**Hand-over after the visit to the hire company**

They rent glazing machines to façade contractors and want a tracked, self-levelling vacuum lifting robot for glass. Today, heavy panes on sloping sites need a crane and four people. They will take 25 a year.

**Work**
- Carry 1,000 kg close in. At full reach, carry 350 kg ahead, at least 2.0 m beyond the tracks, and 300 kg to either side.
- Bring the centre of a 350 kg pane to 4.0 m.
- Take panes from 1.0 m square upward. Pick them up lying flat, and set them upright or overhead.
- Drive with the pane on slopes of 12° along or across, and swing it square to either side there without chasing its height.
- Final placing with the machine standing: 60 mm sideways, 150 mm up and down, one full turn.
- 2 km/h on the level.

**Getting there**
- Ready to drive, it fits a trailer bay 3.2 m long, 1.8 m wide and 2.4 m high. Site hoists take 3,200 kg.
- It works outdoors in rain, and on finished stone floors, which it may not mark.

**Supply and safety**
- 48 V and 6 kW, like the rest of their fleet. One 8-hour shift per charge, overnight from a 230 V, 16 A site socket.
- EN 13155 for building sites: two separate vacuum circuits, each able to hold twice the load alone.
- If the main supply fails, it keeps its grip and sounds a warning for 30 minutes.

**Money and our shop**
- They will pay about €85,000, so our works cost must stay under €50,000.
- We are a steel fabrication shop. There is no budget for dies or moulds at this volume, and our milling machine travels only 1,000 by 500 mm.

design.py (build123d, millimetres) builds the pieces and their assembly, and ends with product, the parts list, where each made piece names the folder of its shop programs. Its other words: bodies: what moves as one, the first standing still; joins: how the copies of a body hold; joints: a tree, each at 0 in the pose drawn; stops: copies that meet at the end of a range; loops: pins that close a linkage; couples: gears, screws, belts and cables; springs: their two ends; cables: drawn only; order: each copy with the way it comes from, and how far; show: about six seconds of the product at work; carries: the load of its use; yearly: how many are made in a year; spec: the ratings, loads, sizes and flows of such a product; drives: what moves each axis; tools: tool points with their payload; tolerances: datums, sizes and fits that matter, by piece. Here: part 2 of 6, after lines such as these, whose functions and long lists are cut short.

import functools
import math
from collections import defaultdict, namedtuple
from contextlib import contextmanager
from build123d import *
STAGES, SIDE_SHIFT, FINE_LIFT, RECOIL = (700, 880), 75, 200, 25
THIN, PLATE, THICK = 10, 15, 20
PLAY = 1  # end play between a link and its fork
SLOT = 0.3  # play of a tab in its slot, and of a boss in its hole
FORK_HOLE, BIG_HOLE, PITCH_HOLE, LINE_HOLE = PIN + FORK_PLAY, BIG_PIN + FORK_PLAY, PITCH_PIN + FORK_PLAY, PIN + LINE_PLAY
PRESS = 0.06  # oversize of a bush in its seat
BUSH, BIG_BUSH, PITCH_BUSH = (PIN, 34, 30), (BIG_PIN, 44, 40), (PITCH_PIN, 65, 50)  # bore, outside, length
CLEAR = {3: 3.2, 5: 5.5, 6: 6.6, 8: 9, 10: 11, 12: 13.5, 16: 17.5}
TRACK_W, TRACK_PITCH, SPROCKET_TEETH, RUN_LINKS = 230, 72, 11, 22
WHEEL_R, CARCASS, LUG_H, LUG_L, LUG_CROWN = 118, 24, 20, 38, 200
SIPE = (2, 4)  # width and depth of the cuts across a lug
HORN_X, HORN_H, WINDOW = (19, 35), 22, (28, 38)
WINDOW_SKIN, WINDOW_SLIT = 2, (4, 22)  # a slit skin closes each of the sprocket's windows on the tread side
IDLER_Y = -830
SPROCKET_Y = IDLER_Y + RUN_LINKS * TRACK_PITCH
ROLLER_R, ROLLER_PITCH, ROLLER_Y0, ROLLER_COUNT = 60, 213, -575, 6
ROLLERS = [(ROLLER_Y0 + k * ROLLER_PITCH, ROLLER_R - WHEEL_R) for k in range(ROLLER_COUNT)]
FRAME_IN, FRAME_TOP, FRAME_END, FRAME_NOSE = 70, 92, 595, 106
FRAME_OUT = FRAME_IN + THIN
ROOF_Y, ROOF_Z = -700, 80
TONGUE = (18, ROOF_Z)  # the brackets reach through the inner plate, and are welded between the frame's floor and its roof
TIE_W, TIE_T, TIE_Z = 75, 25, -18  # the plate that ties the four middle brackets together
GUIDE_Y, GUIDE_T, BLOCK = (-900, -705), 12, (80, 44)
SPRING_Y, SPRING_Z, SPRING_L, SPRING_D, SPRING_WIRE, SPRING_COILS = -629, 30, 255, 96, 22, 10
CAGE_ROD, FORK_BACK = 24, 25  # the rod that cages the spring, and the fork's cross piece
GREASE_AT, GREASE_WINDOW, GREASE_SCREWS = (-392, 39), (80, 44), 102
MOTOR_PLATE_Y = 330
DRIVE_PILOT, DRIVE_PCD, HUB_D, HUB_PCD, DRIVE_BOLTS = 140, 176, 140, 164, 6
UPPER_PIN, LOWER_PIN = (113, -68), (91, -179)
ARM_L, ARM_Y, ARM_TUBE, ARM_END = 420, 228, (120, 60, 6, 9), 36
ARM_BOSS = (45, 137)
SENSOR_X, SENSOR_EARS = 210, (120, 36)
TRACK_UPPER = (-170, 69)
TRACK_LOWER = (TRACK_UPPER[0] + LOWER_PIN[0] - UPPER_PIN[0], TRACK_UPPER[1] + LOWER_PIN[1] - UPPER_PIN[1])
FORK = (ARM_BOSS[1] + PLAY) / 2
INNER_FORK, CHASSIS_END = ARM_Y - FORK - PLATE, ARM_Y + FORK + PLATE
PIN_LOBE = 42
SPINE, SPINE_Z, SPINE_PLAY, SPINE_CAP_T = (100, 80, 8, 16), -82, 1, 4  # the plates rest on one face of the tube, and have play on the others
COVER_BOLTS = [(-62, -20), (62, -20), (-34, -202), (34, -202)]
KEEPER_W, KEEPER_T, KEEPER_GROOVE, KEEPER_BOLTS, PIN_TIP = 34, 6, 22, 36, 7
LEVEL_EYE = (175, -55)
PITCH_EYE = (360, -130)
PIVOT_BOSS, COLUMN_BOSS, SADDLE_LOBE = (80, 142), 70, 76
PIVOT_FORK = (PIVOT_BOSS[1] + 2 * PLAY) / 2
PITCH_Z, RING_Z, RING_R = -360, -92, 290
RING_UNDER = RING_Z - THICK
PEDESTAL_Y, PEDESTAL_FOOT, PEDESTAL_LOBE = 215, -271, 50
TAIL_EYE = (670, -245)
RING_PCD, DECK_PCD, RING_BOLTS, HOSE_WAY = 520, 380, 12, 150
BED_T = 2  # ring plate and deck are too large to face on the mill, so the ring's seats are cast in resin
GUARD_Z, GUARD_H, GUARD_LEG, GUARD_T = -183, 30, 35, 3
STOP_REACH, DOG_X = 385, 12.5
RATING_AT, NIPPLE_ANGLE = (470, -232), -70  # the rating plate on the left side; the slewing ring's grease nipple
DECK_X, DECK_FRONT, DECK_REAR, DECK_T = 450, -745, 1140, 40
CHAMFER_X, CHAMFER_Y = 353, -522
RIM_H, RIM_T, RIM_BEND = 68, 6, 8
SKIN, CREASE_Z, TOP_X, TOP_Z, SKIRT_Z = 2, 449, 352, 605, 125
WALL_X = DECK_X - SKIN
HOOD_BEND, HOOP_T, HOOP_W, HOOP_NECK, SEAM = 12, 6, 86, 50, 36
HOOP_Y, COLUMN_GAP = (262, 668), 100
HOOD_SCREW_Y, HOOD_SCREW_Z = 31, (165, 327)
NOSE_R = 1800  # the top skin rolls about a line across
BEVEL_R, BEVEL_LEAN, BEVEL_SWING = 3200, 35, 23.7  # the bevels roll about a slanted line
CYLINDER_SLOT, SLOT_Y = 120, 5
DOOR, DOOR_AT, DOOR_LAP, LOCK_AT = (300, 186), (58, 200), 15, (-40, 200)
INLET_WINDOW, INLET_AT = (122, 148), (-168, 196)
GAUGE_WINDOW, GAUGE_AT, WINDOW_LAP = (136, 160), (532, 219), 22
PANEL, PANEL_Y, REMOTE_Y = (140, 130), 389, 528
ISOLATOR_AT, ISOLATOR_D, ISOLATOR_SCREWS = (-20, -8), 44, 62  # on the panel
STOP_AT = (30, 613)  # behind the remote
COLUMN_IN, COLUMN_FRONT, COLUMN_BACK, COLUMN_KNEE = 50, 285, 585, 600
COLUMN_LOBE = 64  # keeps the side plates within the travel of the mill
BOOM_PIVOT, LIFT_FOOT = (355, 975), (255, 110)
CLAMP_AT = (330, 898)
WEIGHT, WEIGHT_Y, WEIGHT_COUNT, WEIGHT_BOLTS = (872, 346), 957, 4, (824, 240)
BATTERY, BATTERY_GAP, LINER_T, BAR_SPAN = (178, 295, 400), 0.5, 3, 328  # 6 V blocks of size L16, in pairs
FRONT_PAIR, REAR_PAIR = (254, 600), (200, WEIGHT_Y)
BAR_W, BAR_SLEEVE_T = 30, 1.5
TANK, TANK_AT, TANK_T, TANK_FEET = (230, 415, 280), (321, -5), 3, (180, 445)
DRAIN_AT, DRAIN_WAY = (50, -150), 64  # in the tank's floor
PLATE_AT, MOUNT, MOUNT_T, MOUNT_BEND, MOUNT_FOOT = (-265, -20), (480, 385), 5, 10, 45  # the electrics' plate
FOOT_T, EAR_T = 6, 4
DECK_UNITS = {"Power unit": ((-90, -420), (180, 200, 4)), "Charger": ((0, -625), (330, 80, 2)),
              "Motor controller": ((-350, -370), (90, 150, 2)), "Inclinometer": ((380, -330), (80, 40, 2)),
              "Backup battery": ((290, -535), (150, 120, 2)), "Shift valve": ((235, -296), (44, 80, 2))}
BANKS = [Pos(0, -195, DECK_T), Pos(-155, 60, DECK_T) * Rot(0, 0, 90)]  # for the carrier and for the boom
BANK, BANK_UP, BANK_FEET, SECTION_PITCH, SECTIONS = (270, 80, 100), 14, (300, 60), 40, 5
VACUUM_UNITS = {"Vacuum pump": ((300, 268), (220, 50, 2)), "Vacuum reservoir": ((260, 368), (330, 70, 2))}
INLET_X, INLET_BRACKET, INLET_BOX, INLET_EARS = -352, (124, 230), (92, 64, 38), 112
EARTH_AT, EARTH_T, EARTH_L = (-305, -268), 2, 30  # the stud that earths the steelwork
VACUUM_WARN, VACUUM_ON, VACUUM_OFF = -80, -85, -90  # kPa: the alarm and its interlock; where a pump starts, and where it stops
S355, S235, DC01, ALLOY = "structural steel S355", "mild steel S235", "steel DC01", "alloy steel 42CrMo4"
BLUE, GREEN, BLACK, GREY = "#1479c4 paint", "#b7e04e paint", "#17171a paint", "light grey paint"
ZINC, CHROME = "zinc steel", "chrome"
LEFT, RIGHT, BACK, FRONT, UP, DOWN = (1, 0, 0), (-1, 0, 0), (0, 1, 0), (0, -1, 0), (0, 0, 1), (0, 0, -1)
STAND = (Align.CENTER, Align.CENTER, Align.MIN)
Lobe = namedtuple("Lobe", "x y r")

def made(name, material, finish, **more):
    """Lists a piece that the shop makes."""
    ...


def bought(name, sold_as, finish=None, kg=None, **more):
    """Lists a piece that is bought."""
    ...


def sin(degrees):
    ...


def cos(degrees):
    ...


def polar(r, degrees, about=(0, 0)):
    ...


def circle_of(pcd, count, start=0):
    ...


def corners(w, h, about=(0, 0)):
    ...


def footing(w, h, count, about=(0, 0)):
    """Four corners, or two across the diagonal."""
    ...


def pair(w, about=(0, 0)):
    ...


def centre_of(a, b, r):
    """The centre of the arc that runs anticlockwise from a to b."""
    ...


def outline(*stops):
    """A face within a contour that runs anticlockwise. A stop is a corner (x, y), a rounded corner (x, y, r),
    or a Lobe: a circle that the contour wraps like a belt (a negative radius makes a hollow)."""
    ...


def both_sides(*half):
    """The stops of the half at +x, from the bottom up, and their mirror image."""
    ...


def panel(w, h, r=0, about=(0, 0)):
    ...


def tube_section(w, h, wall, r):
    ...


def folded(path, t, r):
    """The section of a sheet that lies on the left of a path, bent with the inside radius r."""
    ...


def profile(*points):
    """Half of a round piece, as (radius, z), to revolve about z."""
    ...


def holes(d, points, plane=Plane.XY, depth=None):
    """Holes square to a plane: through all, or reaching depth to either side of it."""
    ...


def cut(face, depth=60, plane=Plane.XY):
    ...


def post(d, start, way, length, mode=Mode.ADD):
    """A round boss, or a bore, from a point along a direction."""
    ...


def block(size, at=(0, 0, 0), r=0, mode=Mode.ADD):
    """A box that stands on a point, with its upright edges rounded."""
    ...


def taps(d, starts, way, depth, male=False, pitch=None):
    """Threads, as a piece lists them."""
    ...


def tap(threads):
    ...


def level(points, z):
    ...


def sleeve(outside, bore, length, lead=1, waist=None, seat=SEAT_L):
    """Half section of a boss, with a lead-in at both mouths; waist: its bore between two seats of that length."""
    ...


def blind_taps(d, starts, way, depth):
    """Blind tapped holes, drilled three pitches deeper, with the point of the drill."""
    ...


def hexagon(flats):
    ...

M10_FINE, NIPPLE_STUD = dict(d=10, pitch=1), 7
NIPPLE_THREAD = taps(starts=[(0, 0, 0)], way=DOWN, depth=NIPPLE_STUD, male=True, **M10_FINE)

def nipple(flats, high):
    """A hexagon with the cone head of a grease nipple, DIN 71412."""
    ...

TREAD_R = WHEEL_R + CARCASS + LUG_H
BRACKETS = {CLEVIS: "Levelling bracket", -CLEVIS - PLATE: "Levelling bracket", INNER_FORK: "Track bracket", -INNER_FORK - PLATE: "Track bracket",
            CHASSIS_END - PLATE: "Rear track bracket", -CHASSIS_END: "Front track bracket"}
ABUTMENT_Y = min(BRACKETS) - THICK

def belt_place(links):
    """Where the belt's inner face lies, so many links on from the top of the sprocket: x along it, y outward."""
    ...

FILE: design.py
@bought("Rubber track", "rubber track 230x72x55, non-marking, with steel cords and forged cores", "#c4c4c2 rubber", 62, material="rubber")
def make_rubber_track():
    links, w = range(2 * RUN_LINKS + SPROCKET_TEETH), TRACK_W / 2
    zigzag = [(4 * (-1) ** k, w * (k / 4 - 1)) for k in range(9)]
    with BuildPart() as lug:
        extrude(Plane.ZY * outline(*both_sides((w, CARCASS - 4), (w, CARCASS + 4), (LUG_CROWN / 2, CARCASS + LUG_H))), LUG_L, both=True)
        tread = outline(*[(x + LUG_L / 2 - 2, z) for x, z in zigzag], *[(x - LUG_L / 2 + 2, z) for x, z in reversed(zigzag)])
        extrude(Plane.XZ * tread, 2 * TREAD_R, both=True, mode=Mode.INTERSECT)
        for _, z in zigzag[2:-2]:
            block((2 * LUG_L, 2 * SIPE[1], SIPE[0]), (0, CARCASS + LUG_H, z - SIPE[0] / 2), mode=Mode.SUBTRACT)
    with BuildPart() as horns:
        for z in (HORN_X[0], -HORN_X[1]):
            extrude(Pos(0, 0, z) * outline(*both_sides((7, -HORN_H), (15, 3))), HORN_X[1] - HORN_X[0])
    with BuildPart() as window:
        block((WINDOW[1], 2 * (CARCASS - WINDOW_SKIN), WINDOW[0]), (0, 0, -WINDOW[0] / 2))
        block((WINDOW_SLIT[1], CARCASS, WINDOW_SLIT[0]), (0, CARCASS, -WINDOW_SLIT[0] / 2))
    with BuildPart() as part:
        loops = [outline(Lobe(IDLER_Y, 0, r), Lobe(SPROCKET_Y, 0, r)).outer_wire() for r in (WHEEL_R + CARCASS, WHEEL_R)]
        extrude(Face(loops[0], loops[1:]), w, both=True)
        add([belt_place(k) * window.part for k in links], mode=Mode.SUBTRACT)
        add([belt_place(k + 0.5) * feature.part for k in links for feature in (lug, horns)])
    return part.part


def frame_edge():
    """The lower edge of a frame plate, from the idler back: a lobe under each roller's bolt."""
    stops = [Lobe(IDLER_Y, FRAME_TOP - FRAME_NOSE + 7, FRAME_NOSE - 7)]
    for y, z in ROLLERS:
        stops += [(y - 70, z - 4, 40), Lobe(y, z, 32), (y + 70, z - 4, 40)]
    return stops


@made("Outer frame plate", S355, BLACK)
def make_outer_frame_plate():
    with BuildPart() as part:
        extrude(outline(*frame_edge(), (FRAME_END + 15, ROLLERS[-1][1] - 4, 10), (FRAME_END + 15, FRAME_TOP, 10)), THIN)
        holes(CLEAR[16], ROLLERS)
        cut(panel(*GREASE_WINDOW, 10, GREASE_AT))
        holes(6, pair(GREASE_SCREWS, GREASE_AT))
    return part.part


@made("Grease cover", S235, BLACK)
def make_grease_cover():
    """Behind it lies the valve by which the track is tensioned."""
    with BuildPart() as part:
        extrude(panel(GREASE_SCREWS + 18, GREASE_WINDOW[1] + 16, 10, GREASE_AT), GUARD_T)
        holes(CLEAR[6], pair(GREASE_SCREWS, GREASE_AT))
    return part.part


@made("Inner frame plate", S355, BLACK)
def make_inner_frame_plate():
    with BuildPart() as part:
        extrude(outline(*frame_edge(), (FRAME_END + 40, ROLLERS[-1][1] - 4, 20), Lobe(SPROCKET_Y, 0, FRAME_NOSE + 2), (FRAME_END + 40, FRAME_TOP)), THIN)
        holes(CLEAR[16], ROLLERS)
        holes(DRIVE_PILOT + PLAY / 2, [(SPROCKET_Y, 0)])
        holes(CLEAR[12], [(SPROCKET_Y + y, z) for y, z in circle_of(DRIVE_PCD, DRIVE_BOLTS)])
        for y in BRACKETS:
            cut(panel(PLATE + SLOT, TONGUE[1] - TONGUE[0] + SLOT, 0, (y + PLATE / 2, sum(TONGUE) / 2)))
    return part.part


@made("Motor plate", S355, BLACK)
def make_motor_plate():
    """Welded all round on the inner plate, it carries the drive from the closed frame: 100 MPa at the rated pull"""
    low, high = ROLLERS[-1][1] + 4, FRAME_TOP - 8
    with BuildPart() as part:
        extrude(outline((MOTOR_PLATE_Y, low + 30, 20), (FRAME_END - 70, low + 30, 30), (FRAME_END - 35, low, 30), (FRAME_END + 42, low, 20), Lobe(SPROCKET_Y, 0, FRAME_NOSE - 2),
                        (FRAME_END + 40, high), (MOTOR_PLATE_Y, high, 20)), THICK)
        holes(DRIVE_PILOT + PLAY, [(SPROCKET_Y, 0)])
        holes(CLEAR[12], [(SPROCKET_Y + y, z) for y, z in circle_of(DRIVE_PCD, DRIVE_BOLTS)])
    return part.part


@made("Frame end wall", S355, BLACK)
def make_frame_end_wall():
    """Closes the frame ahead of the sprocket"""
    with BuildPart() as part:
        extrude(outline(*both_sides((FRAME_IN, ROLLERS[-1][1]), (FRAME_IN, ROOF_Z))), THIN)
    return part.part


@made("Frame roof", S355, BLACK)
def make_frame_roof():
    with BuildPart() as part:
        extrude(panel(2 * FRAME_IN, FRAME_END - ROOF_Y), THIN)
    return part.part


@made("Frame floor", S355, BLACK)
def make_frame_floor():
    """Over the rollers, it closes the frame to a box from bracket to bracket; the tensioner's screw goes in by its slot"""
    with BuildPart() as part:
        extrude(panel(2 * FRAME_IN, 2 * CHASSIS_END), THIN)
        cut(panel(40, 2 * FORK - 4, 10, (0, -ARM_Y)))
    return part.part


KEEPER_TAPS = [tuple(Vector(LOWER_PIN).add(Vector(UPPER_PIN)) / 2 + (Vector(UPPER_PIN) - Vector(LOWER_PIN)).normalized() * u)[:2] for u, _ in pair(KEEPER_BOLTS)]
TO_TRACK = (TRACK_UPPER[0] - UPPER_PIN[0], TRACK_UPPER[1] - UPPER_PIN[1])
BRACKET_ROOT = [(-FRAME_OUT, TONGUE[0]), (FRAME_IN, TONGUE[0]), (FRAME_IN, TONGUE[1]), (-FRAME_OUT, TONGUE[1])]


def track_bracket(keeper=False, tensioner=False):
    with BuildPart() as part:
        extrude(outline(Lobe(*TRACK_LOWER, PIN_LOBE - 2), (-135, -32, 15), (-FRAME_OUT, -22), *BRACKET_ROOT, (-FRAME_OUT, FRAME_TOP), Lobe(*TRACK_UPPER, PIN_LOBE - 2)), PLATE)
        holes(LINE_HOLE, [TRACK_UPPER, TRACK_LOWER])
        if keeper:
            holes(10, [(x + TO_TRACK[0], z + TO_TRACK[1]) for x, z in KEEPER_TAPS])
        if tensioner:
            holes(CLEAR[12], [(0, SPRING_Z)])
    return part.part


@made("Track bracket", S355, BLACK)
def make_track_bracket():
    return track_bracket()


@made("Front track bracket", S355, BLACK)
def make_front_track_bracket():
    return track_bracket(keeper=True, tensioner=True)


@made("Rear track bracket", S355, BLACK)
def make_rear_track_bracket():
    return track_bracket(keeper=True)


@made("Levelling bracket", S355, BLACK)
def make_levelling_bracket():
    """A pair is the fork of the levelling rod; its slot goes over the tie"""
    with BuildPart() as part:
        extrude(outline(Lobe(*TRACK_LOWER, PIN_LOBE), (-FRAME_OUT, TIE_Z - THICK), *BRACKET_ROOT, (-FRAME_OUT, FRAME_TOP), (-FRAME_OUT - 30, FRAME_TOP, 15)), PLATE)
        holes(BIG_HOLE, [TRACK_LOWER])
        cut(panel(2 * (TIE_W + SLOT), TIE_T + 2 * PLAY, 0, (-FRAME_OUT, TIE_Z + TIE_T / 2 + PLAY)))
    return part.part


@made("Bracket tie", S355, BLACK)
def make_bracket_tie():
    """Takes the levelling cylinder's push across to the lower arms' brackets: 165 MPa at 75 kN"""
    with BuildPart() as part:
        extrude(panel(TIE_W, 2 * INNER_FORK), TIE_T)
    return part.part


@made("Idler guide", S355, BLACK)
def make_idler_guide():
    """The idler fork slides in its slot, whose end stops the recoil"""
    (front, back), half, end = GUIDE_Y, (BLOCK[1] + PLAY) / 2, IDLER_Y + BLOCK[0] / 2 + RECOIL
    with BuildPart() as part:
        extrude(outline((front, -half - 22, 6), (back, -half - 22, 6), (back, half + 22, 6), (front, half + 22, 6), (front, half, 4), (end, half), (end, -half), (front, -half, 4)), GUIDE_T)
    return part.part


@made("Spring abutment", S355, BLACK)
def make_spring_abutment():
    """Backed by the tongue of the front bracket"""
    with BuildPart() as part:
        extrude(outline(*both_sides((FRAME_IN, 0), (FRAME_IN, ROOF_Z))), THICK)
        holes(CLEAR[12], [(0, SPRING_Z)])
    return part.part


@made("Sprocket", "wear steel 450 HB", BLACK)
def make_sprocket():
    step = 360 / SPROCKET_TEETH
    tooth = [(WHEEL_R, -7.2, 5), (WHEEL_R + 20, -2.8, 3), (WHEEL_R + 20, 2.8, 3), (WHEEL_R, 7.2, 5), (WHEEL_R, step / 2)]
    with BuildPart() as part:
        extrude(outline(*[(*polar(r, 90 + k * step + a), *rounded) for k in range(SPROCKET_TEETH) for r, a, *rounded in tooth]), THICK)
        Hole((HUB_D + PLAY / 2) / 2)
        holes(CLEAR[10], circle_of(HUB_PCD, DRIVE_BOLTS))
    return part.part


DRIVE = "track drive: two-speed hydraulic motor 16/7 cc, shifted by pilot pressure, with planetary gearbox 32:1, spring-applied brake 1800 N m, face seals and speed encoder"
DRIVE_TAPS = taps(12, level(circle_of(DRIVE_PCD, DRIVE_BOLTS), -FRAME_IN), UP, 18)
MOTOR_PORT = (225, 50)  # inboard and ahead of the sprocket
PILOT_PORT = 254  # the shift pilot and the case drain lie further inboard
HUB_TAPS = taps(10, level(circle_of(HUB_PCD, DRIVE_BOLTS), -THICK / 2), DOWN, 22)


@bought("Track motor", DRIVE, BLACK, 24, threads=DRIVE_TAPS)
def make_track_motor():
    with BuildPart() as part:
        revolve(profile((0, -205), (58, -205), (63, -200), (63, -85), (DRIVE_PILOT / 2, -85), (DRIVE_PILOT / 2, -FRAME_IN), (100, -FRAME_IN), (100, -52),
                        (40, -52), (40, 20), (50, 20), (50, 45), (0, 45)), Axis.Z)
        tap(DRIVE_TAPS)
        for y, _ in pair(28):
            post(24, (0, y, -205), DOWN, 34)
            post(20, (0, y, -MOTOR_PORT[0]), RIGHT, MOTOR_PORT[1])
        block((16, 26, PILOT_PORT - 197), (28, 0, -PILOT_PORT - 8), 3)
        for y, _ in pair(12):
            post(10, (28, y, -PILOT_PORT), RIGHT, MOTOR_PORT[1] + 28)
    return part.part


@bought("Track hub", DRIVE, BLACK, 16, threads=HUB_TAPS)
def make_track_hub():
    r = HUB_D / 2
    with BuildPart() as part:
        revolve(profile((40.05, -51.5), (r, -51.5), (r, -32), (93, -32), (93, -THICK / 2), (r, -THICK / 2), (r, 74), (r - 6, 80), (45, 80), (42, 84), (0, 84),
                        (0, 45.2), (50.2, 45.2), (50.2, 19.8), (40.05, 19.8)), Axis.Z)
        tap(HUB_TAPS)
    return part.part


ROLLER = "track roller 120, sealed for life on ball bearings"
ROLLER_TAPS = [t for s in (-1, 1) for t in taps(16, [(0, 0, s * FRAME_IN)], (0, 0, -s), 30)]


@bought("Roller axle", ROLLER, "steel", 0.9, threads=ROLLER_TAPS)
def make_roller_axle():
    with BuildPart() as part:
        revolve(profile((0, -FRAME_IN), (22, -FRAME_IN), (22, -63), (15, -63), (15, 63), (22, 63), (22, FRAME_IN), (0, FRAME_IN)), Axis.Z)
        tap(ROLLER_TAPS)
    return part.part


@bought("Roller", ROLLER, BLACK, 5.5)
def make_roller():
    waist, r = ROLLER_R - HORN_H - 2, ROLLER_R
    with BuildPart() as part:
        revolve(profile((15.05, -62.8), (r - 2, -62.8), (r, -60), (r, -41), (waist, -37), (waist, 37), (r, 41), (r, 60), (r - 2, 62.8), (15.05, 62.8)), Axis.Z)
    return part.part


IDLER = "front idler 236 in its fork, sealed for life on ball bearings"


@bought("Idler", IDLER, BLACK, 12)
def make_idler():
    half = [(17.55, 41.8), (38, 41.8), (45, 10), (98, 10), (102, 17), (WHEEL_R, 17)]
    with BuildPart() as part:
        revolve(profile(*[(r, -z) for r, z in half], *reversed(half)), Axis.Z)
    return part.part


@bought("Idler fork", IDLER, BLACK, 6)
def make_idler_fork():
    back, wide, top = SPRING_Y - IDLER_Y, FRAME_IN - GUIDE_T - PLAY / 2, SPRING_Z + SPRING_D / 2
    with BuildPart() as part:
        extrude(outline((-35, -28, 8), (120, -28), (back - 30, 2), (back, 2), (back, top), (back - 30, top), (45, 28), (-35, 28, 8)), wide, both=True)
        cut(panel(2 * (back - FORK_BACK), 200), 42)
        post(35, (0, 0, -wide), UP, 2 * wide)
        for z in (wide, -FRAME_IN + PLAY / 2):
            block((*BLOCK, GUIDE_T), (0, 0, z))
        post(SPRING_D - 2, (back, SPRING_Z, 0), RIGHT, FORK_BACK)
        holes(CAGE_ROD + PLAY / 2, [(SPRING_Z, 0)], Plane.YZ.offset(back), FORK_BACK + 1)
    return part.part


CAGE_NUT, CAGE_AT = (36, 24), ABUTMENT_Y - SPRING_Y + FORK_BACK
FILLER_AT = (FRAME_IN - GUIDE_T - PLAY / 2, 0, ABUTMENT_Y - GREASE_AT[0])  # its lug passes between the idler's guides
TENSIONER_THREADS = (taps(12, [(0, 0, 0)], UP, 26) + taps(CAGE_ROD, [(0, 0, CAGE_AT)], UP, CAGE_NUT[1] + 3, male=True, pitch=3)
                     + taps(starts=[FILLER_AT], way=RIGHT, depth=NIPPLE_STUD, **M10_FINE))


@bought("Track tensioner", "grease cylinder 40 x 60 for a track, with side port M10x1, spring seat and cage rod M24", "steel", 3.6, threads=TENSIONER_THREADS)
def make_track_tensioner():
    """Drawn 30 out. It moves the caged spring and the idler as one, and so sets only the belt's sag"""
    seat, r, (x, _, z) = ABUTMENT_Y - SPRING_Y - SPRING_L, SPRING_D / 2, FILLER_AT
    case = r - SPRING_WIRE - PLAY
    with BuildPart() as part:
        revolve(profile((0, 0), (20, 0), (20, seat - 12), (r, seat - 12), (r, seat), (case, seat), (case, seat + 110), (CAGE_ROD / 2, seat + 120), (CAGE_ROD / 2, CAGE_AT), (0, CAGE_AT)), Axis.Z)
        extrude(Plane.XZ * outline((r - 5, seat - 12), (x, seat - 12, 3), (x, z + 10), (r + PLAY, z + 10), (r + PLAY, seat - PLAY), (r - 5, seat - PLAY)), 10, both=True)
        tap(TENSIONER_THREADS)
    return part.part


@bought("Filling valve", "filling and relief valve M10x1 for a track tensioner, with grease nipple DIN 71412", ZINC, 0.02, threads=NIPPLE_THREAD)
def make_filling_valve():
    """It faces the frame's window over the tensioner's whole stroke"""
    return nipple(13, 9)


@bought("Cage nut", "all-metal lock nut M24, class 10, ISO 7042", ZINC, 0.12, threads=taps(CAGE_ROD, [(0, 0, 0)], UP, CAGE_NUT[1], pitch=3))
def make_cage_nut():
    """Run to the end of its thread with the spring in a press, it keeps the preload off the belt"""
    with BuildPart() as part:
        extrude(hexagon(CAGE_NUT[0]), CAGE_NUT[1])
        Hole(CAGE_ROD / 2)
    return part.part


@bought("Recoil spring", f"compression spring, wire {SPRING_WIRE}, outside {SPRING_D}, {SPRING_COILS} coils, ends ground, free length 288, fitted {SPRING_L}", BLACK, 6.6, material="spring steel")
def make_recoil_spring():
    """736 N/mm: 24 kN caged, where the full pull in reverse asks 22, and 43 kN at the stop"""
    coil = Edge.make_helix(SPRING_L / SPRING_COILS, SPRING_L, (SPRING_D - SPRING_WIRE) / 2)
    with BuildPart() as part:
        sweep(Plane(coil @ 0, z_dir=coil % 0) * Face(Wire.make_circle(SPRING_WIRE / 2)), coil, is_frenet=True)
        block((2 * SPRING_D, 2 * SPRING_D, SPRING_L), mode=Mode.INTERSECT)
    return part.part


# ======== Swing arms and chassis. Cross plates are drawn in (x, z).

@made("Swing arm", S355, BLACK)
def make_swing_arm():
    """Along x from the inner pin; the pins lie along y."""
    with BuildPart() as part:
        extrude(Plane.YZ.offset(-ARM_END) * tube_section(*ARM_TUBE), ARM_L + 2 * ARM_END)
        holes(ARM_BOSS[0] + SLOT, [(0, 0), (ARM_L, 0)], Plane.XZ)
        holes(6, corners(*SENSOR_EARS, (SENSOR_X, 0)), Plane.XY.offset(ARM_TUBE[1] / 2), 2 * ARM_TUBE[2])
    return part.part


@made("Arm boss", S355, BLACK)
def make_arm_boss():
    with BuildPart() as part:
        revolve(sleeve(ARM_BOSS[0], BUSH[1], ARM_BOSS[1]), Axis.Z)
    return part.part


@bought("Arm sensor", "inclination sensor, CAN, IP67, in a steel guard", BLACK, 0.6)
def make_arm_sensor():
    with BuildPart() as part:
        block((SENSOR_EARS[0] + 24, 60, EAR_T), r=6)
        block((SENSOR_EARS[0] - 30, 60, 38), r=6)
        holes(CLEAR[6], corners(*SENSOR_EARS))
    return part.part


@made("Spine", S355, BLACK)
def make_spine():
    with BuildPart() as part:
        extrude(tube_section(*SPINE), 2 * CHASSIS_END)
    return part.part


def mirrored(points):
    return [(s * x, z) for s in (1, -1) for x, z in points]


def chassis_plate(front):
    with BuildPart() as part:
        extrude(outline(*both_sides(Lobe(*LOWER_PIN, PIN_LOBE), Lobe(*UPPER_PIN, PIN_LOBE), (72, -4, 10))), PLATE)
        cut(panel(SPINE[0] + 2 * SPINE_PLAY, SPINE[1] + SPINE_PLAY, SPINE[3], (0, SPINE_Z - SPINE_PLAY / 2)))
        holes(LINE_HOLE, mirrored([UPPER_PIN, LOWER_PIN]))
        if front:
            holes(10, mirrored(KEEPER_TAPS) + COVER_BOLTS)
    return part.part


@made("Chassis plate", S355, BLACK)
def make_chassis_plate():
    return chassis_plate(front=False)


@made("Chassis front plate", S355, BLACK)
def make_chassis_front_plate():
    return chassis_plate(front=True)


@made("Spine cover", S355, BLACK)
def make_spine_cover():
    low, high = COVER_BOLTS[3], COVER_BOLTS[1]
    with BuildPart() as part:
        extrude(outline(*both_sides(Lobe(*low, 16), (68, -130, 40), Lobe(*high, 14))), KEEPER_T)
        holes(CLEAR[10], COVER_BOLTS)
        cut(panel(SPINE[0] + 10, SPINE[1] + 4, 6, (0, SPINE_Z)))
        cut(panel(44, 14, 7, (0, -170)))
    return part.part


@made("Spine cap", S235, BLACK)
def make_spine_cap():
    w, h, wall, r = SPINE
    with BuildPart() as part:
        extrude(panel(w - 2 * wall - SPINE_PLAY, h - 2 * wall - SPINE_PLAY, r - wall, (0, SPINE_Z - SPINE_PLAY / 2)), SPINE_CAP_T)
    return part.part


@made("Levelling lug", S355, BLACK)
def make_levelling_lug():
    """Carries both levelling cylinders; the upper arm pins pass through its notches"""
    x, floor = SPINE[0] / 2 + SPINE_PLAY, SPINE_Z - SPINE[1] / 2
    half = [Lobe(*LOWER_PIN, PIN_LOBE), Lobe(*LEVEL_EYE, PIN_LOBE - 2), Lobe(*UPPER_PIN, -22), (82, -66, 3), (x, -66), (x, floor, SPINE[3])]
    with BuildPart() as part:
        extrude(outline(*both_sides(*half)), PLATE)
        holes(LINE_HOLE, mirrored([LOWER_PIN]))
        holes(BIG_HOLE, mirrored([LEVEL_EYE]))
    return part.part

@made("Pitch saddle", S355, BLACK)
def make_pitch_saddle():
    """The boss stands 6 proud of it, for a fillet on each face."""
    with BuildPart() as part:
        extrude(outline(*both_sides((INNER_FORK, -65), (INNER_FORK, -20), Lobe(0, 0, SADDLE_LOBE))), PLATE)
        holes(PIVOT_BOSS[0] + SLOT, [(0, 0)])
    return part.part


@made("Pitch lug", S355, BLACK)
def make_pitch_lug():
    with BuildPart() as part:
        extrude(outline((CHASSIS_END, -210), Lobe(*PITCH_EYE, 42), (CHASSIS_END, -66)), THICK)
        holes(BIG_HOLE, [PITCH_EYE])
    return part.part


# ======== Pedestal and slew drive

GUARD_X, GUARD_SCREW = PIVOT_FORK + THICK, (GUARD_LEG - PEDESTAL_Y - 17, GUARD_Z)
GUARD_PATH = [(s * GUARD_X, y - PEDESTAL_Y - 5) for s, y in ((1, GUARD_LEG), (1, 0), (-1, 0), (-1, GUARD_LEG))]


@made("Pedestal side", S355, BLACK)
def make_pedestal_side():
    with BuildPart() as part:
        extrude(outline((-PEDESTAL_Y, RING_UNDER), (-PEDESTAL_Y, PEDESTAL_FOOT, 15), (-100, PITCH_Z + 10, 60), Lobe(0, PITCH_Z, PEDESTAL_LOBE + 8),
                        (100, PITCH_Z + 10, 60), (PEDESTAL_Y, PEDESTAL_FOOT, 60), Lobe(*TAIL_EYE, PEDESTAL_LOBE), (380, -175, 80), (RING_R - 20, RING_UNDER)), THICK)
        holes(PITCH_HOLE, [(0, PITCH_Z)])
        holes(BIG_HOLE, [TAIL_EYE])
        holes(6, [GUARD_SCREW])
    return part.part


@made("Pedestal wall", S355, BLACK)
def make_pedestal_wall():
    """The hoses for the tracks leave by its window."""
    with BuildPart() as part:
        extrude(outline(*both_sides((PIVOT_FORK, PEDESTAL_FOOT + 5), (PIVOT_FORK, RING_UNDER))), THIN)
        cut(panel(112, 56, 20, (0, -226)))
        holes(36, [(0, -145)])
    return part.part


@made("Hose guard", S235, BLACK)
def make_hose_guard():
    with BuildPart() as part:
        extrude(folded(GUARD_PATH, GUARD_T, GUARD_T), GUARD_H / 2, both=True)
        holes(CLEAR[6], [(GUARD_SCREW[0], 0)], Plane.YZ)
    return part.part


@made("Ring plate", S355, BLACK)
def make_ring_plate():
    """Its two ears back the slew stops"""
    root = DOG_X + 2 * PLATE
    with BuildPart() as part:
        Cylinder(RING_R, THICK, align=STAND)
        extrude(outline(*both_sides((STOP_REACH - 8, root), (STOP_REACH - 8, root + 25, 10), (RING_R - 70, 180))), THICK)
        Hole(HOSE_WAY / 2 - 10)
        holes(CLEAR[16], circle_of(RING_PCD, RING_BOLTS))
    return part.part


@made("Slew stop", S355, GREY)
def make_slew_stop():
    root = PIVOT_FORK + THICK
    with BuildPart() as part:
        extrude(outline((root, -175), (260, -175, 20), (STOP_REACH, -128, 8), (STOP_REACH, RING_Z + 4, 4), (RING_R + 4, RING_Z + 4, 4), (RING_R + 4, RING_UNDER), (root, RING_UNDER)), PLATE)
        holes(CLEAR[10], [(230, -130), (230, -158)])
    return part.part


SLEW_DRIVE = "slewing drive 17 inch: ball slewing ring with worm gearbox 102:1, orbital motor 125 cc and absolute encoder"
RING_TAPS = taps(16, level(circle_of(RING_PCD, RING_BOLTS), RING_Z + BED_T), UP, 32)
DECK_TAPS = taps(16, level(circle_of(DECK_PCD, RING_BOLTS, 15), -BED_T), DOWN, 32)
SLEW_NIPPLE = Plane((*polar(282, NIPPLE_ANGLE), -68), z_dir=(*polar(1, NIPPLE_ANGLE), 0))
NIPPLE_TAP = taps(starts=[SLEW_NIPPLE.origin], way=-SLEW_NIPPLE.z_dir, depth=NIPPLE_STUD + 2, **M10_FINE)


@bought("Slew housing", SLEW_DRIVE, BLACK, 58, threads=RING_TAPS + NIPPLE_TAP)
def make_slew_housing():
    with BuildPart() as part:
        revolve(profile((215.05, RING_Z + BED_T), (280, RING_Z + BED_T), (280, -52), (262, -46), (262, -20), (215.05, -20), (215.05, -45), (227, -45), (227, -67), (215.05, -67)), Axis.Z)
        post(90, (-150, 337, -56), LEFT, 300)
        block((250, 70, 60), (0, 292, -86))
        post(96, (150, 337, -56), LEFT, 150)
        post(18, SLEW_NIPPLE.origin, -SLEW_NIPPLE.z_dir, 5)
        tap(RING_TAPS + NIPPLE_TAP)
    return part.part


@bought("Slew ring", SLEW_DRIVE, BLACK, 36, threads=DECK_TAPS)
def make_slew_ring():
    with BuildPart() as part:
        revolve(profile((160, -84), (215, -84), (215, -66.9), (226.8, -66.9), (226.8, -45.1), (215, -45.1), (215, -BED_T), (160, -BED_T)), Axis.Z)
        tap(DECK_TAPS)
    return part.part


def bed(outside, inside, bolts):
    """Cast against the waxed face of the levelled ring, and cured before the bolts are tightened"""
    with BuildPart() as part:
        Cylinder(outside / 2, BED_T, align=STAND)
        Hole(inside / 2)
        holes(CLEAR[16], bolts)
    return part.part


@bought("Housing bed", "steel-filled epoxy grout for slewing rings, 0.2 litres", "dark grey plastic", 0.4, material="epoxy")
def make_housing_bed():
    return bed(560, 432, circle_of(RING_PCD, RING_BOLTS))


@bought("Ring bed", "steel-filled epoxy grout for slewing rings, 0.13 litres", "dark grey plastic", 0.25, material="epoxy")
def make_ring_bed():
    return bed(430, 320, circle_of(DECK_PCD, RING_BOLTS, 15))


# ======== Deck and column

DECK_EDGE = [(DECK_X - RIM_T, DECK_REAR - RIM_T), (DECK_X - RIM_T, CHAMFER_Y + 1), (CHAMFER_X - 4, DECK_FRONT + RIM_T)]
PAIRS = {"front": [(s * FRONT_PAIR[0], FRONT_PAIR[1]) for s in (1, -1)], "rear": [(s * REAR_PAIR[0], REAR_PAIR[1]) for s in (1, -1)]}
ROD_AT = {row: [(x, y + u) for x, y in centres for u, _ in pair(BAR_SPAN)] for row, centres in PAIRS.items()}
WEIGHT_TAPS = [(x, y - WEIGHT_Y) for x, y in ROD_AT["rear"]]
MOUNT_FEET = [(PLATE_AT[0] + MOUNT_FOOT - 16, PLATE_AT[1] + u) for u, _ in pair(MOUNT[0] - 60)]
INLET_FEET = [(INLET_X + MOUNT_FOOT - 16, INLET_AT[0] + u) for u, _ in pair(INLET_BRACKET[0] - 40)]
UNIT_FEET = {name: footing(*feet, at) for name, (at, feet) in DECK_UNITS.items()}
VACUUM_FEET = {(name, s): footing(*feet, (s * at[0], at[1])) for name, (at, feet) in VACUUM_UNITS.items() for s in (1, -1)}
BANK_SCREWS = [[tuple((bank * Pos(*p)).position)[:2] for p in corners(*BANK_FEET)] for bank in BANKS]
DECK_M8 = [p for feet in (*UNIT_FEET.values(), *VACUUM_FEET.values(), *BANK_SCREWS, corners(*TANK_FEET, TANK_AT), MOUNT_FEET, INLET_FEET, [EARTH_AT]) for p in feet]


@made("Deck", S355, BLUE, threads=taps(10, level(ROD_AT["front"], DECK_T), DOWN, DECK_T))
def make_deck():
    rear, knee, front = DECK_EDGE
    with BuildPart() as part:
        extrude(outline(*both_sides(front, (*knee, RIM_BEND), rear)), DECK_T)
        Hole(HOSE_WAY / 2)
        holes(DRAIN_WAY, [Vector(TANK_AT) + Vector(DRAIN_AT)])
        holes(CLEAR[16], circle_of(DECK_PCD, RING_BOLTS, 15))
        holes(16, corners(*WEIGHT_BOLTS, (0, WEIGHT_Y)))
        holes(10, ROD_AT["front"])
        blind_taps(8, level(DECK_M8, DECK_T), DOWN, 20)
    return part.part


@made("Side rim", S235, BLUE)
def make_side_rim():
    with BuildPart() as part:
        extrude(folded(DECK_EDGE, RIM_T, RIM_BEND), RIM_H, dir=UP)
    return part.part


@made("Front rim", S235, BLUE)
def make_front_rim():
    with BuildPart() as part:
        extrude(panel(2 * DECK_EDGE[2][0], RIM_H), RIM_T)
    return part.part


@made("Rear rim", S235, BLUE)
def make_rear_rim():
    with BuildPart() as part:
        extrude(panel(2 * DECK_X, RIM_H), RIM_T)
    return part.part


@made("Slew dog", S355, BLUE)
def make_slew_dog():
    """Hangs under the deck's nose and meets the stops at both ends of the slew."""
    with BuildPart() as part:
        extrude(outline((-520, 0), (-520, -140, 8), (-440, -140, 8), (-430, -128, 8), (-362, -128, 5), (-362, -98, 5), (-430, -98, 8), (-430, 0)), PLATE)
    return part.part


@made("Dog core", S355, BLUE)
def make_dog_core():
    """Makes one block of the two dogs"""
    with BuildPart() as part:
        extrude(outline((-512, 0), (-512, -122, 8), (-368, -122, 3), (-368, -104, 3), (-438, -104, 12), (-438, 0)), 2 * DOG_X)
    return part.part


@made("Column side", S355, BLUE)
def make_column_side():
    with BuildPart() as part:
        extrude(outline((LIFT_FOOT[0] - 50, DECK_T), (COLUMN_BACK, DECK_T), (COLUMN_BACK, COLUMN_KNEE, 100), Lobe(*BOOM_PIVOT, COLUMN_LOBE),
                        (COLUMN_FRONT, 220, 60), Lobe(*LIFT_FOOT, 50)), PLATE)
        holes(COLUMN_BOSS + SLOT, [BOOM_PIVOT])
        holes(BIG_HOLE, [LIFT_FOOT])
        holes(10, [CLAMP_AT])
    return part.part


WEB_Y, WEB_H = 322, 880
BACK_WEB_PATH = [(COLUMN_BACK - 15, DECK_T), (COLUMN_BACK - 15, COLUMN_KNEE - 5), (440, 900)]


@made("Column web", S355, BLUE)
def make_column_web():
    with BuildPart() as part:
        extrude(panel(2 * COLUMN_IN, WEB_H), THIN)
    return part.part


@made("Column back", S355, BLUE)
def make_column_back():
    with BuildPart() as part:
        extrude(folded(BACK_WEB_PATH, THIN, 20), 2 * COLUMN_IN)
    return part.part


CLAMP_L, CLAMP_HOLE, CLAMP_REACH = 118, 28, 28  # its holes lie so far from its bolt
HOSE_X = (60, 95)


@bought("Hose clamp", "twin hose clamp with a through bolt hole", "aluminium", 0.2)
def make_hose_clamp():
    with BuildPart() as part:
        post(30, (0, 0, 0), UP, 16)
        block((64, 30, CLAMP_L - 16), (17, 0, 16), 6)
        holes(CLEAR[10], [(0, 0)])
        holes(CLAMP_HOLE, [(CLAMP_REACH, z) for z in HOSE_X], Plane.XZ)
    return part.part


# ======== Hood. Hoops and covers are drawn in (x, z), and run along the piece's z.

SHOULDER = [(WALL_X, RIM_H), (WALL_X, CREASE_Z), (TOP_X, TOP_Z)]
HOOP_PATH = [*SHOULDER, (COLUMN_IN + PLATE, TOP_Z)]
MIDDLE_PATH = [(COLUMN_GAP, TOP_Z), *SHOULDER[::-1]]
REAR_PATH = [*[(-x, z) for x, z in SHOULDER], *SHOULDER[::-1]]
SKIRT_PATH = [(WALL_X, CHAMFER_Y + 1), (CHAMFER_X - 1, DECK_FRONT + SKIN), (1 - CHAMFER_X, DECK_FRONT + SKIN), (-WALL_X, CHAMFER_Y + 1)]
NOSE_END, MIDDLE_Y0, MIDDLE_END, REAR_Y0 = (y + s * SEAM / 2 for y in HOOP_Y for s in (-1, 1))
MIDDLE_L = MIDDLE_END - MIDDLE_Y0
SHOULDER_WAY = (Vector(SHOULDER[2]) - Vector(SHOULDER[1])).normalized()
SHOULDER_FACE = Plane((Vector(SHOULDER[1]) + Vector(SHOULDER[2])) / 2, x_dir=SHOULDER_WAY, z_dir=(SHOULDER_WAY.Y, -SHOULDER_WAY.X, 0))
WALL_FACE = Plane((WALL_X, 0, 0), x_dir=(0, 1, 0), z_dir=(1, 0, 0))
PANEL_SCREWS = corners(PANEL[1] - 16, PANEL[0] - 16)
WINDOW_SCREWS = corners(GAUGE_WINDOW[1] + WINDOW_LAP, 106) + corners(114, GAUGE_WINDOW[0] + WINDOW_LAP)


@made("Hoop", S235, BLUE)
def make_hoop():
    with BuildPart() as part:
        extrude(folded(HOOP_PATH, HOOP_T, HOOD_BEND - HOOP_T), HOOP_W / 2, both=True)
        for z in (HOOP_NECK / 2, -HOOP_NECK / 2 - HOOP_W):
            block((2 * DECK_X, TOP_Z, HOOP_W), (DECK_X / 2, HOOD_SCREW_Z[1] + 30 + TOP_Z / 2, z), mode=Mode.SUBTRACT)
        holes(6, [(z, y) for z in HOOD_SCREW_Z for y, _ in pair(2 * HOOD_SCREW_Y)], WALL_FACE, THIN)
    return part.part


def middle_cover():
    extrude(folded(MIDDLE_PATH, SKIN, HOOD_BEND), MIDDLE_L)
    inset = HOOD_SCREW_Y - SEAM / 2
    holes(7, [(z, y) for z in HOOD_SCREW_Z for y in (inset, MIDDLE_L - inset)], WALL_FACE, THIN)


@made("Left cover", DC01, GREEN)
def make_left_cover():
    with BuildPart() as part:
        middle_cover()
    return part.part


@made("Right cover", DC01, GREEN)
def make_right_cover():
    """Carries the control panel, the stop button and the window on the batteries."""
    window = (GAUGE_AT[1], GAUGE_AT[0] - MIDDLE_Y0)
    with BuildPart() as part:
        middle_cover()
        cut(panel(*GAUGE_WINDOW[::-1], 10, window), THIN, WALL_FACE)
        holes(CLEAR[5], [Vector(window) + Vector(p) for p in WINDOW_SCREWS], WALL_FACE, THIN)
        cut(panel(PANEL[1] - 34, PANEL[0] - 34, 5, (0, PANEL_Y - MIDDLE_Y0)), THIN, SHOULDER_FACE)
        holes(3.8, [(u, v + PANEL_Y - MIDDLE_Y0) for u, v in PANEL_SCREWS], SHOULDER_FACE, THIN)
        holes(22.5, [(STOP_AT[0], STOP_AT[1] - MIDDLE_Y0)], SHOULDER_FACE, THIN)
    return part.part


TRIM_L = 340


@bought("Edge trim", "self-gripping rubber edge trim for 2 mm sheet, cut to length", "black rubber", 0.03, material="rubber")
def make_edge_trim():
    """Keeps the hoses beside the column off a cover's edge"""
    with BuildPart() as part:
        block((12, 3 * SKIN, TRIM_L), (6 - SKIN, SKIN / 2, 0), 1)
        block((12, 0.8 * SKIN, TRIM_L), (6, SKIN / 2, 0), mode=Mode.SUBTRACT)
    return part.part


@made("Rear cover", DC01, GREEN)
def make_rear_cover():
    with BuildPart() as part:
        extrude(folded(REAR_PATH, SKIN, HOOD_BEND), DECK_REAR - REAR_Y0)
        holes(7, [(z, HOOD_SCREW_Y - SEAM / 2) for z in HOOD_SCREW_Z], WALL_FACE, 3 * DECK_X)
    return part.part


@made("Rear panel", DC01, GREEN)
def make_rear_panel():
    """Its slots air the batteries"""
    with BuildPart() as part:
        extrude(outline(*both_sides(SHOULDER[0], *[(*p, HOOD_BEND) for p in SHOULDER[1:]])), SKIN)
        for x in (-220, 220):
            for k in range(5):
                cut(panel(260, 10, 5, (x, 440 + 24 * k)))
    return part.part


NOSE_CENTRE = centre_of((NOSE_END, TOP_Z + SKIN), (DECK_FRONT + SKIN, SKIRT_Z), NOSE_R)


def bevel_axis(side):
    """A bevel's edge on the wall runs from the crease at the hoop down to the corner of the skirt."""
    way = Vector(-side * sin(BEVEL_LEAN) * cos(BEVEL_SWING), -sin(BEVEL_LEAN) * sin(BEVEL_SWING), cos(BEVEL_LEAN))
    across = Plane((0, 0, 0), x_dir=way.cross(Vector(side, 0, 0)).cross(way), z_dir=way)
    ends = [tuple(across.to_local_coords(Vector(side * WALL_X, y, z)))[:2] for y, z in ((CHAMFER_Y + 1, SKIRT_Z), (NOSE_END, CREASE_Z + 2 * SKIN))]
    return across.location * Pos(*centre_of(*ends[::side], BEVEL_R)) * Rot(0, 0, 180)


@functools.cache
def nose_room():
    """The room inside the nose: walls, a rolled top and two rolled bevels."""
    with BuildPart() as part:
        block((2 * WALL_X, NOSE_END - 2 * DECK_FRONT, TOP_Z), (0, NOSE_END / 2 + DECK_FRONT, SKIRT_Z))
        post(2 * NOSE_R, (-DECK_X, *NOSE_CENTRE), LEFT, 2 * DECK_X, Mode.INTERSECT)
        for side in (1, -1):
            with Locations(bevel_axis(side)):
                Cylinder(BEVEL_R, BEVEL_R, mode=Mode.INTERSECT)
    return part.part


def nose_skin(radius, side=0):
    faces = [f for f in nose_room().faces().filter_by(GeomType.CYLINDER) if abs(f.radius - radius) < 1]
    return max(faces, key=lambda f: side * f.center().X)


@made("Nose top", DC01, GREEN)
def make_nose_top():
    with BuildPart() as part:
        thicken(nose_skin(NOSE_R), SKIN)
        slot = outline(Lobe(0, SLOT_Y, CYLINDER_SLOT / 2), Lobe(0, 2 * NOSE_END, CYLINDER_SLOT / 2))
        lean = math.degrees(math.asin((NOSE_CENTRE[0] - SLOT_Y) / NOSE_R))
        cut(Pos(0, -SLOT_Y) * slot, 40, Plane(origin=(0, *polar(NOSE_R, 90 + lean, NOSE_CENTRE)), x_dir=LEFT, z_dir=(0, -sin(lean), cos(lean))))
    return part.part


@made("Left bevel", DC01, GREEN)
def make_left_bevel():
    with BuildPart() as part:
        thicken(nose_skin(BEVEL_R, 1), SKIN)
    return part.part


@made("Right bevel", DC01, GREEN)
def make_right_bevel():
    with BuildPart() as part:
        add(mirror(make_left_bevel(), Plane.YZ, mode=Mode.PRIVATE))
    return part.part


@functools.cache
def nose_wall():
    """The nose's flat side in (y, z): three arcs follow the bevel's edge."""
    crease = nose_room().faces().sort_by(Axis.X)[-1].edges().sort_by(SortBy.LENGTH)[-1]
    points = sorted((p.Y, p.Z) for p in (crease @ (k / 6) for k in range(7)))
    foot = [points[-1], (NOSE_END, RIM_H), (points[0][0], RIM_H), points[0]]
    return Face(Wire([*(Edge.make_three_point_arc(*points[k:k + 3]) for k in (0, 2, 4)), *(Edge.make_line(a, b) for a, b in zip(foot, foot[1:]))]))


def nose_side():
    extrude(nose_wall(), SKIN, dir=UP)
    holes(7, [(HOOP_Y[0] - HOOD_SCREW_Y, z) for z in HOOD_SCREW_Z])


@made("Left nose side", DC01, GREEN)
def make_left_nose_side():
    with BuildPart() as part:
        nose_side()
    return part.part


@made("Right nose side", DC01, GREEN)
def make_right_nose_side():
    with BuildPart() as part:
        nose_side()
        cut(panel(DOOR[0] - 2 * DOOR_LAP, DOOR[1] - 2 * DOOR_LAP, 10, DOOR_AT))
        cut(panel(*INLET_WINDOW, 6, INLET_AT))
    return part.part


@made("Nose skirt", DC01, GREEN)
def make_nose_skirt():
    with BuildPart() as part:
        extrude(folded(SKIRT_PATH, SKIN, SKIN), SKIRT_Z - RIM_H)
    return part.part


@made("Door", DC01, GREEN)
def make_door():
    with BuildPart() as part:
        extrude(panel(*DOOR, 14, DOOR_AT), SKIN)
        holes(22.3, [LOCK_AT])
    return part.part


HINGE_L, HINGE_R, DOOR_GAP = 120, 5, 0.3
HINGE = "weld-on hinge 120, steel"


@bought("Hinge pin half", HINGE, GREEN, 0.045, material=S235)
def make_hinge_pin_half():
    with BuildPart() as part:
        extrude(outline(Lobe(0, 0, HINGE_R), (HINGE_R + SKIN, -2), (HINGE_R + SKIN, 3)), -HINGE_L / 2)
        post(6, (0, 0, 0), UP, 30)
        post(7.5, (0, 0, 26), UP, 4)
    return part.part


@bought("Hinge socket half", HINGE, GREEN, 0.035, material=S235)
def make_hinge_socket_half():
    drop = HINGE_R - DOOR_GAP
    with BuildPart() as part:
        extrude(Pos(0, 0, 0.1) * outline(Lobe(0, 0, HINGE_R - 0.5), (0, -22), (drop, -22), (drop, -1)), HINGE_L / 2)
        post(6.1, (0, 0, 0), UP, 30, Mode.SUBTRACT)
        post(7.7, (0, 0, 25.9), UP, 4.3, Mode.SUBTRACT)
    return part.part


LOCK = "quarter-turn cam lock 22 with key"
M22 = dict(d=22, pitch=1.5)
LOCK_THREAD = taps(starts=[(0, 0, 0)], way=DOWN, depth=14, male=True, **M22)
SPINDLE_TAP = taps(5, [(0, 0, -15)], UP, 10)


@bought("Lock housing", LOCK, CHROME, 0.03, threads=LOCK_THREAD)
def make_lock_housing():
    with BuildPart() as part:
        post(28, (0, 0, 0), UP, 4)
        tap(LOCK_THREAD)
        Hole(6.05)
    return part.part


@bought("Lock spindle", LOCK, CHROME, 0.03, threads=SPINDLE_TAP)
def make_lock_spindle():
    with BuildPart() as part:
        revolve(profile((0, -15), (9, -15), (9, -14.1), (6, -14.1), (6, 4.1), (10, 4.1), (10, 9), (0, 9)), Axis.Z)
        extrude(Plane.YZ * outline((-4, 9), (4, 9), Lobe(0, 24, 11)), 1.5, both=True)
        tap(SPINDLE_TAP)
    return part.part


LOCK_CAM_PATH = [(-11, -17), (22, -17), (32, -6.3), (54, -6.3)]


@bought("Lock cam", "cranked cam 54 for a quarter-turn lock", ZINC, 0.02)
def make_lock_cam():
    with BuildPart() as part:
        extrude(Plane.XZ * folded(LOCK_CAM_PATH, SKIN, 2), 9, both=True)
        holes(CLEAR[5], [(0, 0)])
    return part.part


@bought("Panel nut", "lock nut M22x1.5", ZINC, 0.01, threads=taps(starts=[(0, 0, 0)], way=UP, depth=5, **M22))
def make_panel_nut():
    with BuildPart() as part:
        extrude(hexagon(27), 5)
        Hole(11)
    return part.part


@made("Window pane", "acrylic", "#101012 plastic")
def make_window_pane():
    with BuildPart() as part:
        extrude(panel(GAUGE_WINDOW[1] + 2 * WINDOW_LAP, GAUGE_WINDOW[0] + 2 * WINDOW_LAP, 12), 3)
        holes(6, WINDOW_SCREWS)
    return part.part


GAUGES = [(28, -26), (28, 12)]
ISOLATOR_TAPS = taps(5, [(ISOLATOR_AT[0], ISOLATOR_AT[1] + v, 4) for v, _ in pair(ISOLATOR_SCREWS)], DOWN, 10)


@bought("Control panel", f"sealed control panel IP65 with two vacuum gauges on 6 mm tube, working range from {VACUUM_WARN} kPa, battery meter, lit reset button and two-pole key switch, 24 V", "aluminium", 0.7, threads=ISOLATOR_TAPS)
def make_control_panel():
    with BuildPart() as part:
        block((PANEL[1], PANEL[0], 4), r=5)
        block((PANEL[1] - 38, PANEL[0] - 38, 40), (0, 0, -40), 5)
        holes(CLEAR[5], PANEL_SCREWS)
        holes(ISOLATOR_D + PLAY, [ISOLATOR_AT])
        tap(ISOLATOR_TAPS)
        for at in GAUGES:
            post(34, (*at, 4), UP, 5)
        block((30, 16, 3), (-30, 44, 4), 2)
        post(16, (30, 44, 4), UP, 6)
        post(18, (2, 44, 4), UP, 8)
        block((16, 3, 16), (2, 44, 12), 1)
    return part.part


@bought("Isolator", "battery isolator 48 V 250 A, IP65, with removable red key and covered studs", "#d0201c plastic", 0.2)
def make_isolator():
    with BuildPart() as part:
        extrude(outline(Lobe(0, -ISOLATOR_SCREWS / 2, 8), Lobe(1, 0, 25), Lobe(0, ISOLATOR_SCREWS / 2, 8), Lobe(-1, 0, 25)), 4)
        post(ISOLATOR_D, (0, 0, 0), DOWN, 60)
        post(22, (0, 0, 4), UP, 28)
        block((44, 9, 24), (0, 0, 32), 4)
        holes(CLEAR[5], [(0, v) for v, _ in pair(ISOLATOR_SCREWS)])
    return part.part


STOP_THREAD = taps(starts=[(0, 0, 0)], way=DOWN, depth=40, male=True, **M22)


@bought("Stop button", "emergency stop button, mushroom 40, two positively opening contacts, 24 V 3 A", "#d0201c plastic", 0.06, threads=STOP_THREAD)
def make_stop_button():
    with BuildPart() as part:
        revolve(profile((0, 0), (15, 0), (15, 12), (9, 14), (9, 24), (20, 24), (20, 38, 7), (0, 40)), Axis.Z)
        tap(STOP_THREAD)
    return part.part


REMOTE, REMOTE_GLAND = (215, 90, 48), 80


@bought("Remote", "wired remote control IP65 with twelve keys, CAN, hard-wired two-channel emergency stop, magnet in its back", "#d9dadc plastic", 0.7, material="ABS")
def make_remote():
    with BuildPart() as part:
        block(REMOTE, r=12)
        fillet(part.edges().group_by(Axis.Z)[-1], 6)
        with Locations((0, 0, REMOTE[2])), GridLocations(30, 36, 6, 2):
            Cylinder(10, 3, align=STAND)
        post(22, (-REMOTE[0] / 2, 0, 24), RIGHT, 20)
        post(14, (-REMOTE[0] / 2, 0, 24), RIGHT, REMOTE_GLAND)
        for x, _ in pair(REMOTE[0] - 14):  # end caps
            extrude(Plane.YZ.offset(x) * panel(REMOTE[1] + 4, REMOTE[2] + 2, 8, (0, REMOTE[2] / 2 + 1)), 8, both=True)
        post(18, (-50, REMOTE[1] / 2, 24), BACK, 12)  # its stop button
        post(32, (-50, REMOTE[1] / 2 + 12, 24), BACK, 12)
    return part.part


# ======== What stands on the deck

@made("Counterweight", S235, BLUE, threads=taps(10, level(WEIGHT_TAPS, THICK), DOWN, THICK))
def make_counterweight():
    """46 kg each, with a slot for the sling"""
    with BuildPart() as part:
        extrude(panel(*WEIGHT, 10), THICK)
        cut(panel(36, 160, 18))
        holes(CLEAR[16], corners(*WEIGHT_BOLTS))
        holes(10, WEIGHT_TAPS)
    return part.part


TERMINAL, POST, POST_CAP = (50, 105), (20, 22), (28, 28)


@bought("Battery", "deep-cycle lead-acid battery block L16, 6 V 420 Ah (eight in series: 48 V 420 Ah)", "#26262a plastic", 56, material="PP")
def make_battery():
    with BuildPart() as part:
        block(BATTERY, r=8)
        for s in (1, -1):
            post(POST[0], (s * TERMINAL[0], s * TERMINAL[1], BATTERY[2]), UP, POST[1])
        for y in (-80, 0, 80):
            post(30, (0, y, BATTERY[2]), UP, 14)
    return part.part


def post_cap():
    (r, top), (inside, deep) = (POST_CAP[0] / 2, POST_CAP[1]), ((POST[0] - PRESS) / 2, POST[1])
    revolve(profile((inside, 0), (r, 0), (r, top, 4), (0, top), (0, deep), (inside, deep)), Axis.Z)


@bought("Post clamp", "fully insulated battery post clamp for 50 mm2", "black plastic", 0.06)
def make_post_clamp():
    with BuildPart() as part:
        post_cap()
    return part.part


@bought("Battery fuse", "fully insulated battery post clamp with terminal fuse 200 A, 58 V", "#d0201c plastic", 0.15)
def make_battery_fuse():
    with BuildPart() as part:
        post_cap()
        block((24, 32, 22), (0, -27, 4), 3)
    return part.part


PAIR_SIZE = (2 * BATTERY[0] + BATTERY_GAP, BATTERY[1])
POCKET = tuple(size + 2 * LINER_T for size in PAIR_SIZE)


@made("Battery nest", S235, BLUE)
def make_battery_nest():
    """Keeps a pair of blocks from sliding"""
    with BuildPart() as part:
        extrude(panel(POCKET[0] + 2 * FOOT_T, BAR_SPAN + 26, 8), FOOT_T)
        cut(panel(*POCKET, 5 + LINER_T))
        holes(CLEAR[10], [(0, y) for y, _ in pair(BAR_SPAN)])
    return part.part


@bought("Nest liner", "self-adhesive EPDM foam strip 6 x 4, cut to length", "black rubber", 0.01, material="foam")
def make_nest_liner():
    """Squeezed to 3, it takes up the scatter of the blocks"""
    with BuildPart() as part:
        extrude(tube_section(*POCKET, LINER_T, 5 + LINER_T), FOOT_T)
    return part.part


@made("Battery bar", S235, BLACK)
def make_battery_bar():
    with BuildPart() as part:
        extrude(panel(BAR_SPAN + 28, BAR_W, 5), THIN)
        holes(CLEAR[10], pair(BAR_SPAN))
    return part.part


@bought("Bar sleeve", "heavy-wall heat-shrink sleeve, adhesive lined, cut to length", "black plastic", 0.04, material="LDPE")
def make_bar_sleeve():
    """Shrunk tight over its edges, it insulates a battery bar where the straps cross it"""
    with BuildPart() as part:
        section = tube_section(BAR_W + 2 * BAR_SLEEVE_T - PRESS, THIN + 2 * BAR_SLEEVE_T, BAR_SLEEVE_T, BAR_SLEEVE_T)
        extrude(Plane.YZ * Pos(0, THIN / 2) * section, BATTERY[1] / 2, both=True)
    return part.part


ROD_L, ROD_IN = 445, 18


@bought("Battery rod", f"ROD M10x{ROD_L}", ZINC)
def make_battery_rod():
    with BuildPart() as part:
        post(10, (0, 0, 0), DOWN, ROD_L)
    return part.part


TANK_PATH = [(TANK[1] / 2, 0), (TANK[1] / 2, TANK[2]), (-TANK[1] / 2, TANK[2]), (-TANK[1] / 2, 0)]
FILTER_Y, SUCTION, BUNG = 120, (-20, 96), (45, 27, 20)
BUNG_PITCH = 2  # ports M27x2 to ISO 9974
TANK_BEND = 10


@made("Tank floor", S235, BLACK)
def make_tank_floor():
    with BuildPart() as part:
        extrude(panel(TANK[0] + 10, TANK_FEET[1] + 24, 8), FOOT_T)
        holes(CLEAR[8], corners(*TANK_FEET))
        holes(30, [DRAIN_AT])
    return part.part


@made("Tank shell", S235, BLACK)
def make_tank_shell():
    """25 litres"""
    with BuildPart() as part:
        extrude(folded(TANK_PATH, TANK_T, TANK_BEND), TANK[0] / 2, both=True)
        holes(30, [(FILTER_Y, 0)], Plane.XZ.offset(-TANK[2]), THIN)
        holes(30, [SUCTION[::-1]], Plane.YZ.offset(-TANK[1] / 2), THIN)
    return part.part


@made("Tank end", S235, BLACK)
def make_tank_end():
    x, top = TANK[1] / 2 - TANK_T, TANK[2] - TANK_T
    with BuildPart() as part:
        extrude(outline(*both_sides((x, 0), (x, top, TANK_BEND))), TANK_T)
    return part.part


@made("Tank bung", S355, BLACK, threads=taps(BUNG[1], [(0, 0, 0)], UP, BUNG[2], pitch=BUNG_PITCH))
def make_tank_bung():
    with BuildPart() as part:
        Cylinder(BUNG[0] / 2, BUNG[2], align=STAND)
        chamfer(part.edges().filter_by(GeomType.CIRCLE), 1)
        Hole(BUNG[1] / 2)
    return part.part


PORT_THREAD = taps(BUNG[1], [(0, 0, 0)], DOWN, BUNG[2], male=True, pitch=BUNG_PITCH)


@bought("Return filter", "tank-top return filter 10 micron with bypass, filler, dipstick and breather, stud M27x2 with captive seal", "aluminium", 1.2, threads=PORT_THREAD)
def make_return_filter():
    with BuildPart() as part:
        extrude(hexagon(36), 14)
        revolve(profile((0, 14), (42, 14), (42, 105, 12), (0, 105)), Axis.Z)
        tap(PORT_THREAD)
    return part.part


@bought("Suction strainer", "suction strainer 125 micron with hose tail, stud M27x2 with captive seal", ZINC, 0.3, threads=PORT_THREAD)
def make_suction_strainer():
    with BuildPart() as part:
        extrude(hexagon(32), 12)
        post(22, (0, 0, 12), UP, 14)
        post(20, (0, 0, 0), DOWN, 110)
        tap(PORT_THREAD)
    return part.part


@bought("Drain plug", "magnetic drain plug M27x2 with captive seal", ZINC, 0.12, threads=PORT_THREAD)
def make_drain_plug():
    with BuildPart() as part:
        post(32, (0, 0, 0), UP, 6)
        tap(PORT_THREAD)
        cut(hexagon(12), 9, Plane.XY.offset(6))
    return part.part


def foot(feet):
    block((feet[0] + 22, feet[1] + 22, FOOT_T), r=6)
    holes(CLEAR[8], footing(*feet))


@bought("Power unit", "hydraulic power unit: motor 48 V 6 kW with gear pump 8 cc, 22 l/min to 140 bar, 14 l/min at 210 bar", BLACK, 44)
def make_power_unit():
    with BuildPart() as part:
        foot(DECK_UNITS["Power unit"][1])
        block((150, 110, 30), (0, 0, FOOT_T))
        post(170, (-160, 0, 102), LEFT, 320)
        post(120, (160, 0, 102), LEFT, 40)
        block((95, 90, 90), (247, 0, 57), 10)
        block((70, 60, 26), (-90, 0, 178), 6)
    return part.part


def finned_box(feet, size, fins):
    with BuildPart() as part:
        foot(feet)
        block(size, r=6)
        with Locations((0, 0, size[2])), GridLocations((size[0] - 20) / (fins - 1), 1, fins, 1):
            Box(4, size[1] - 16, 12, align=STAND)
    return part.part
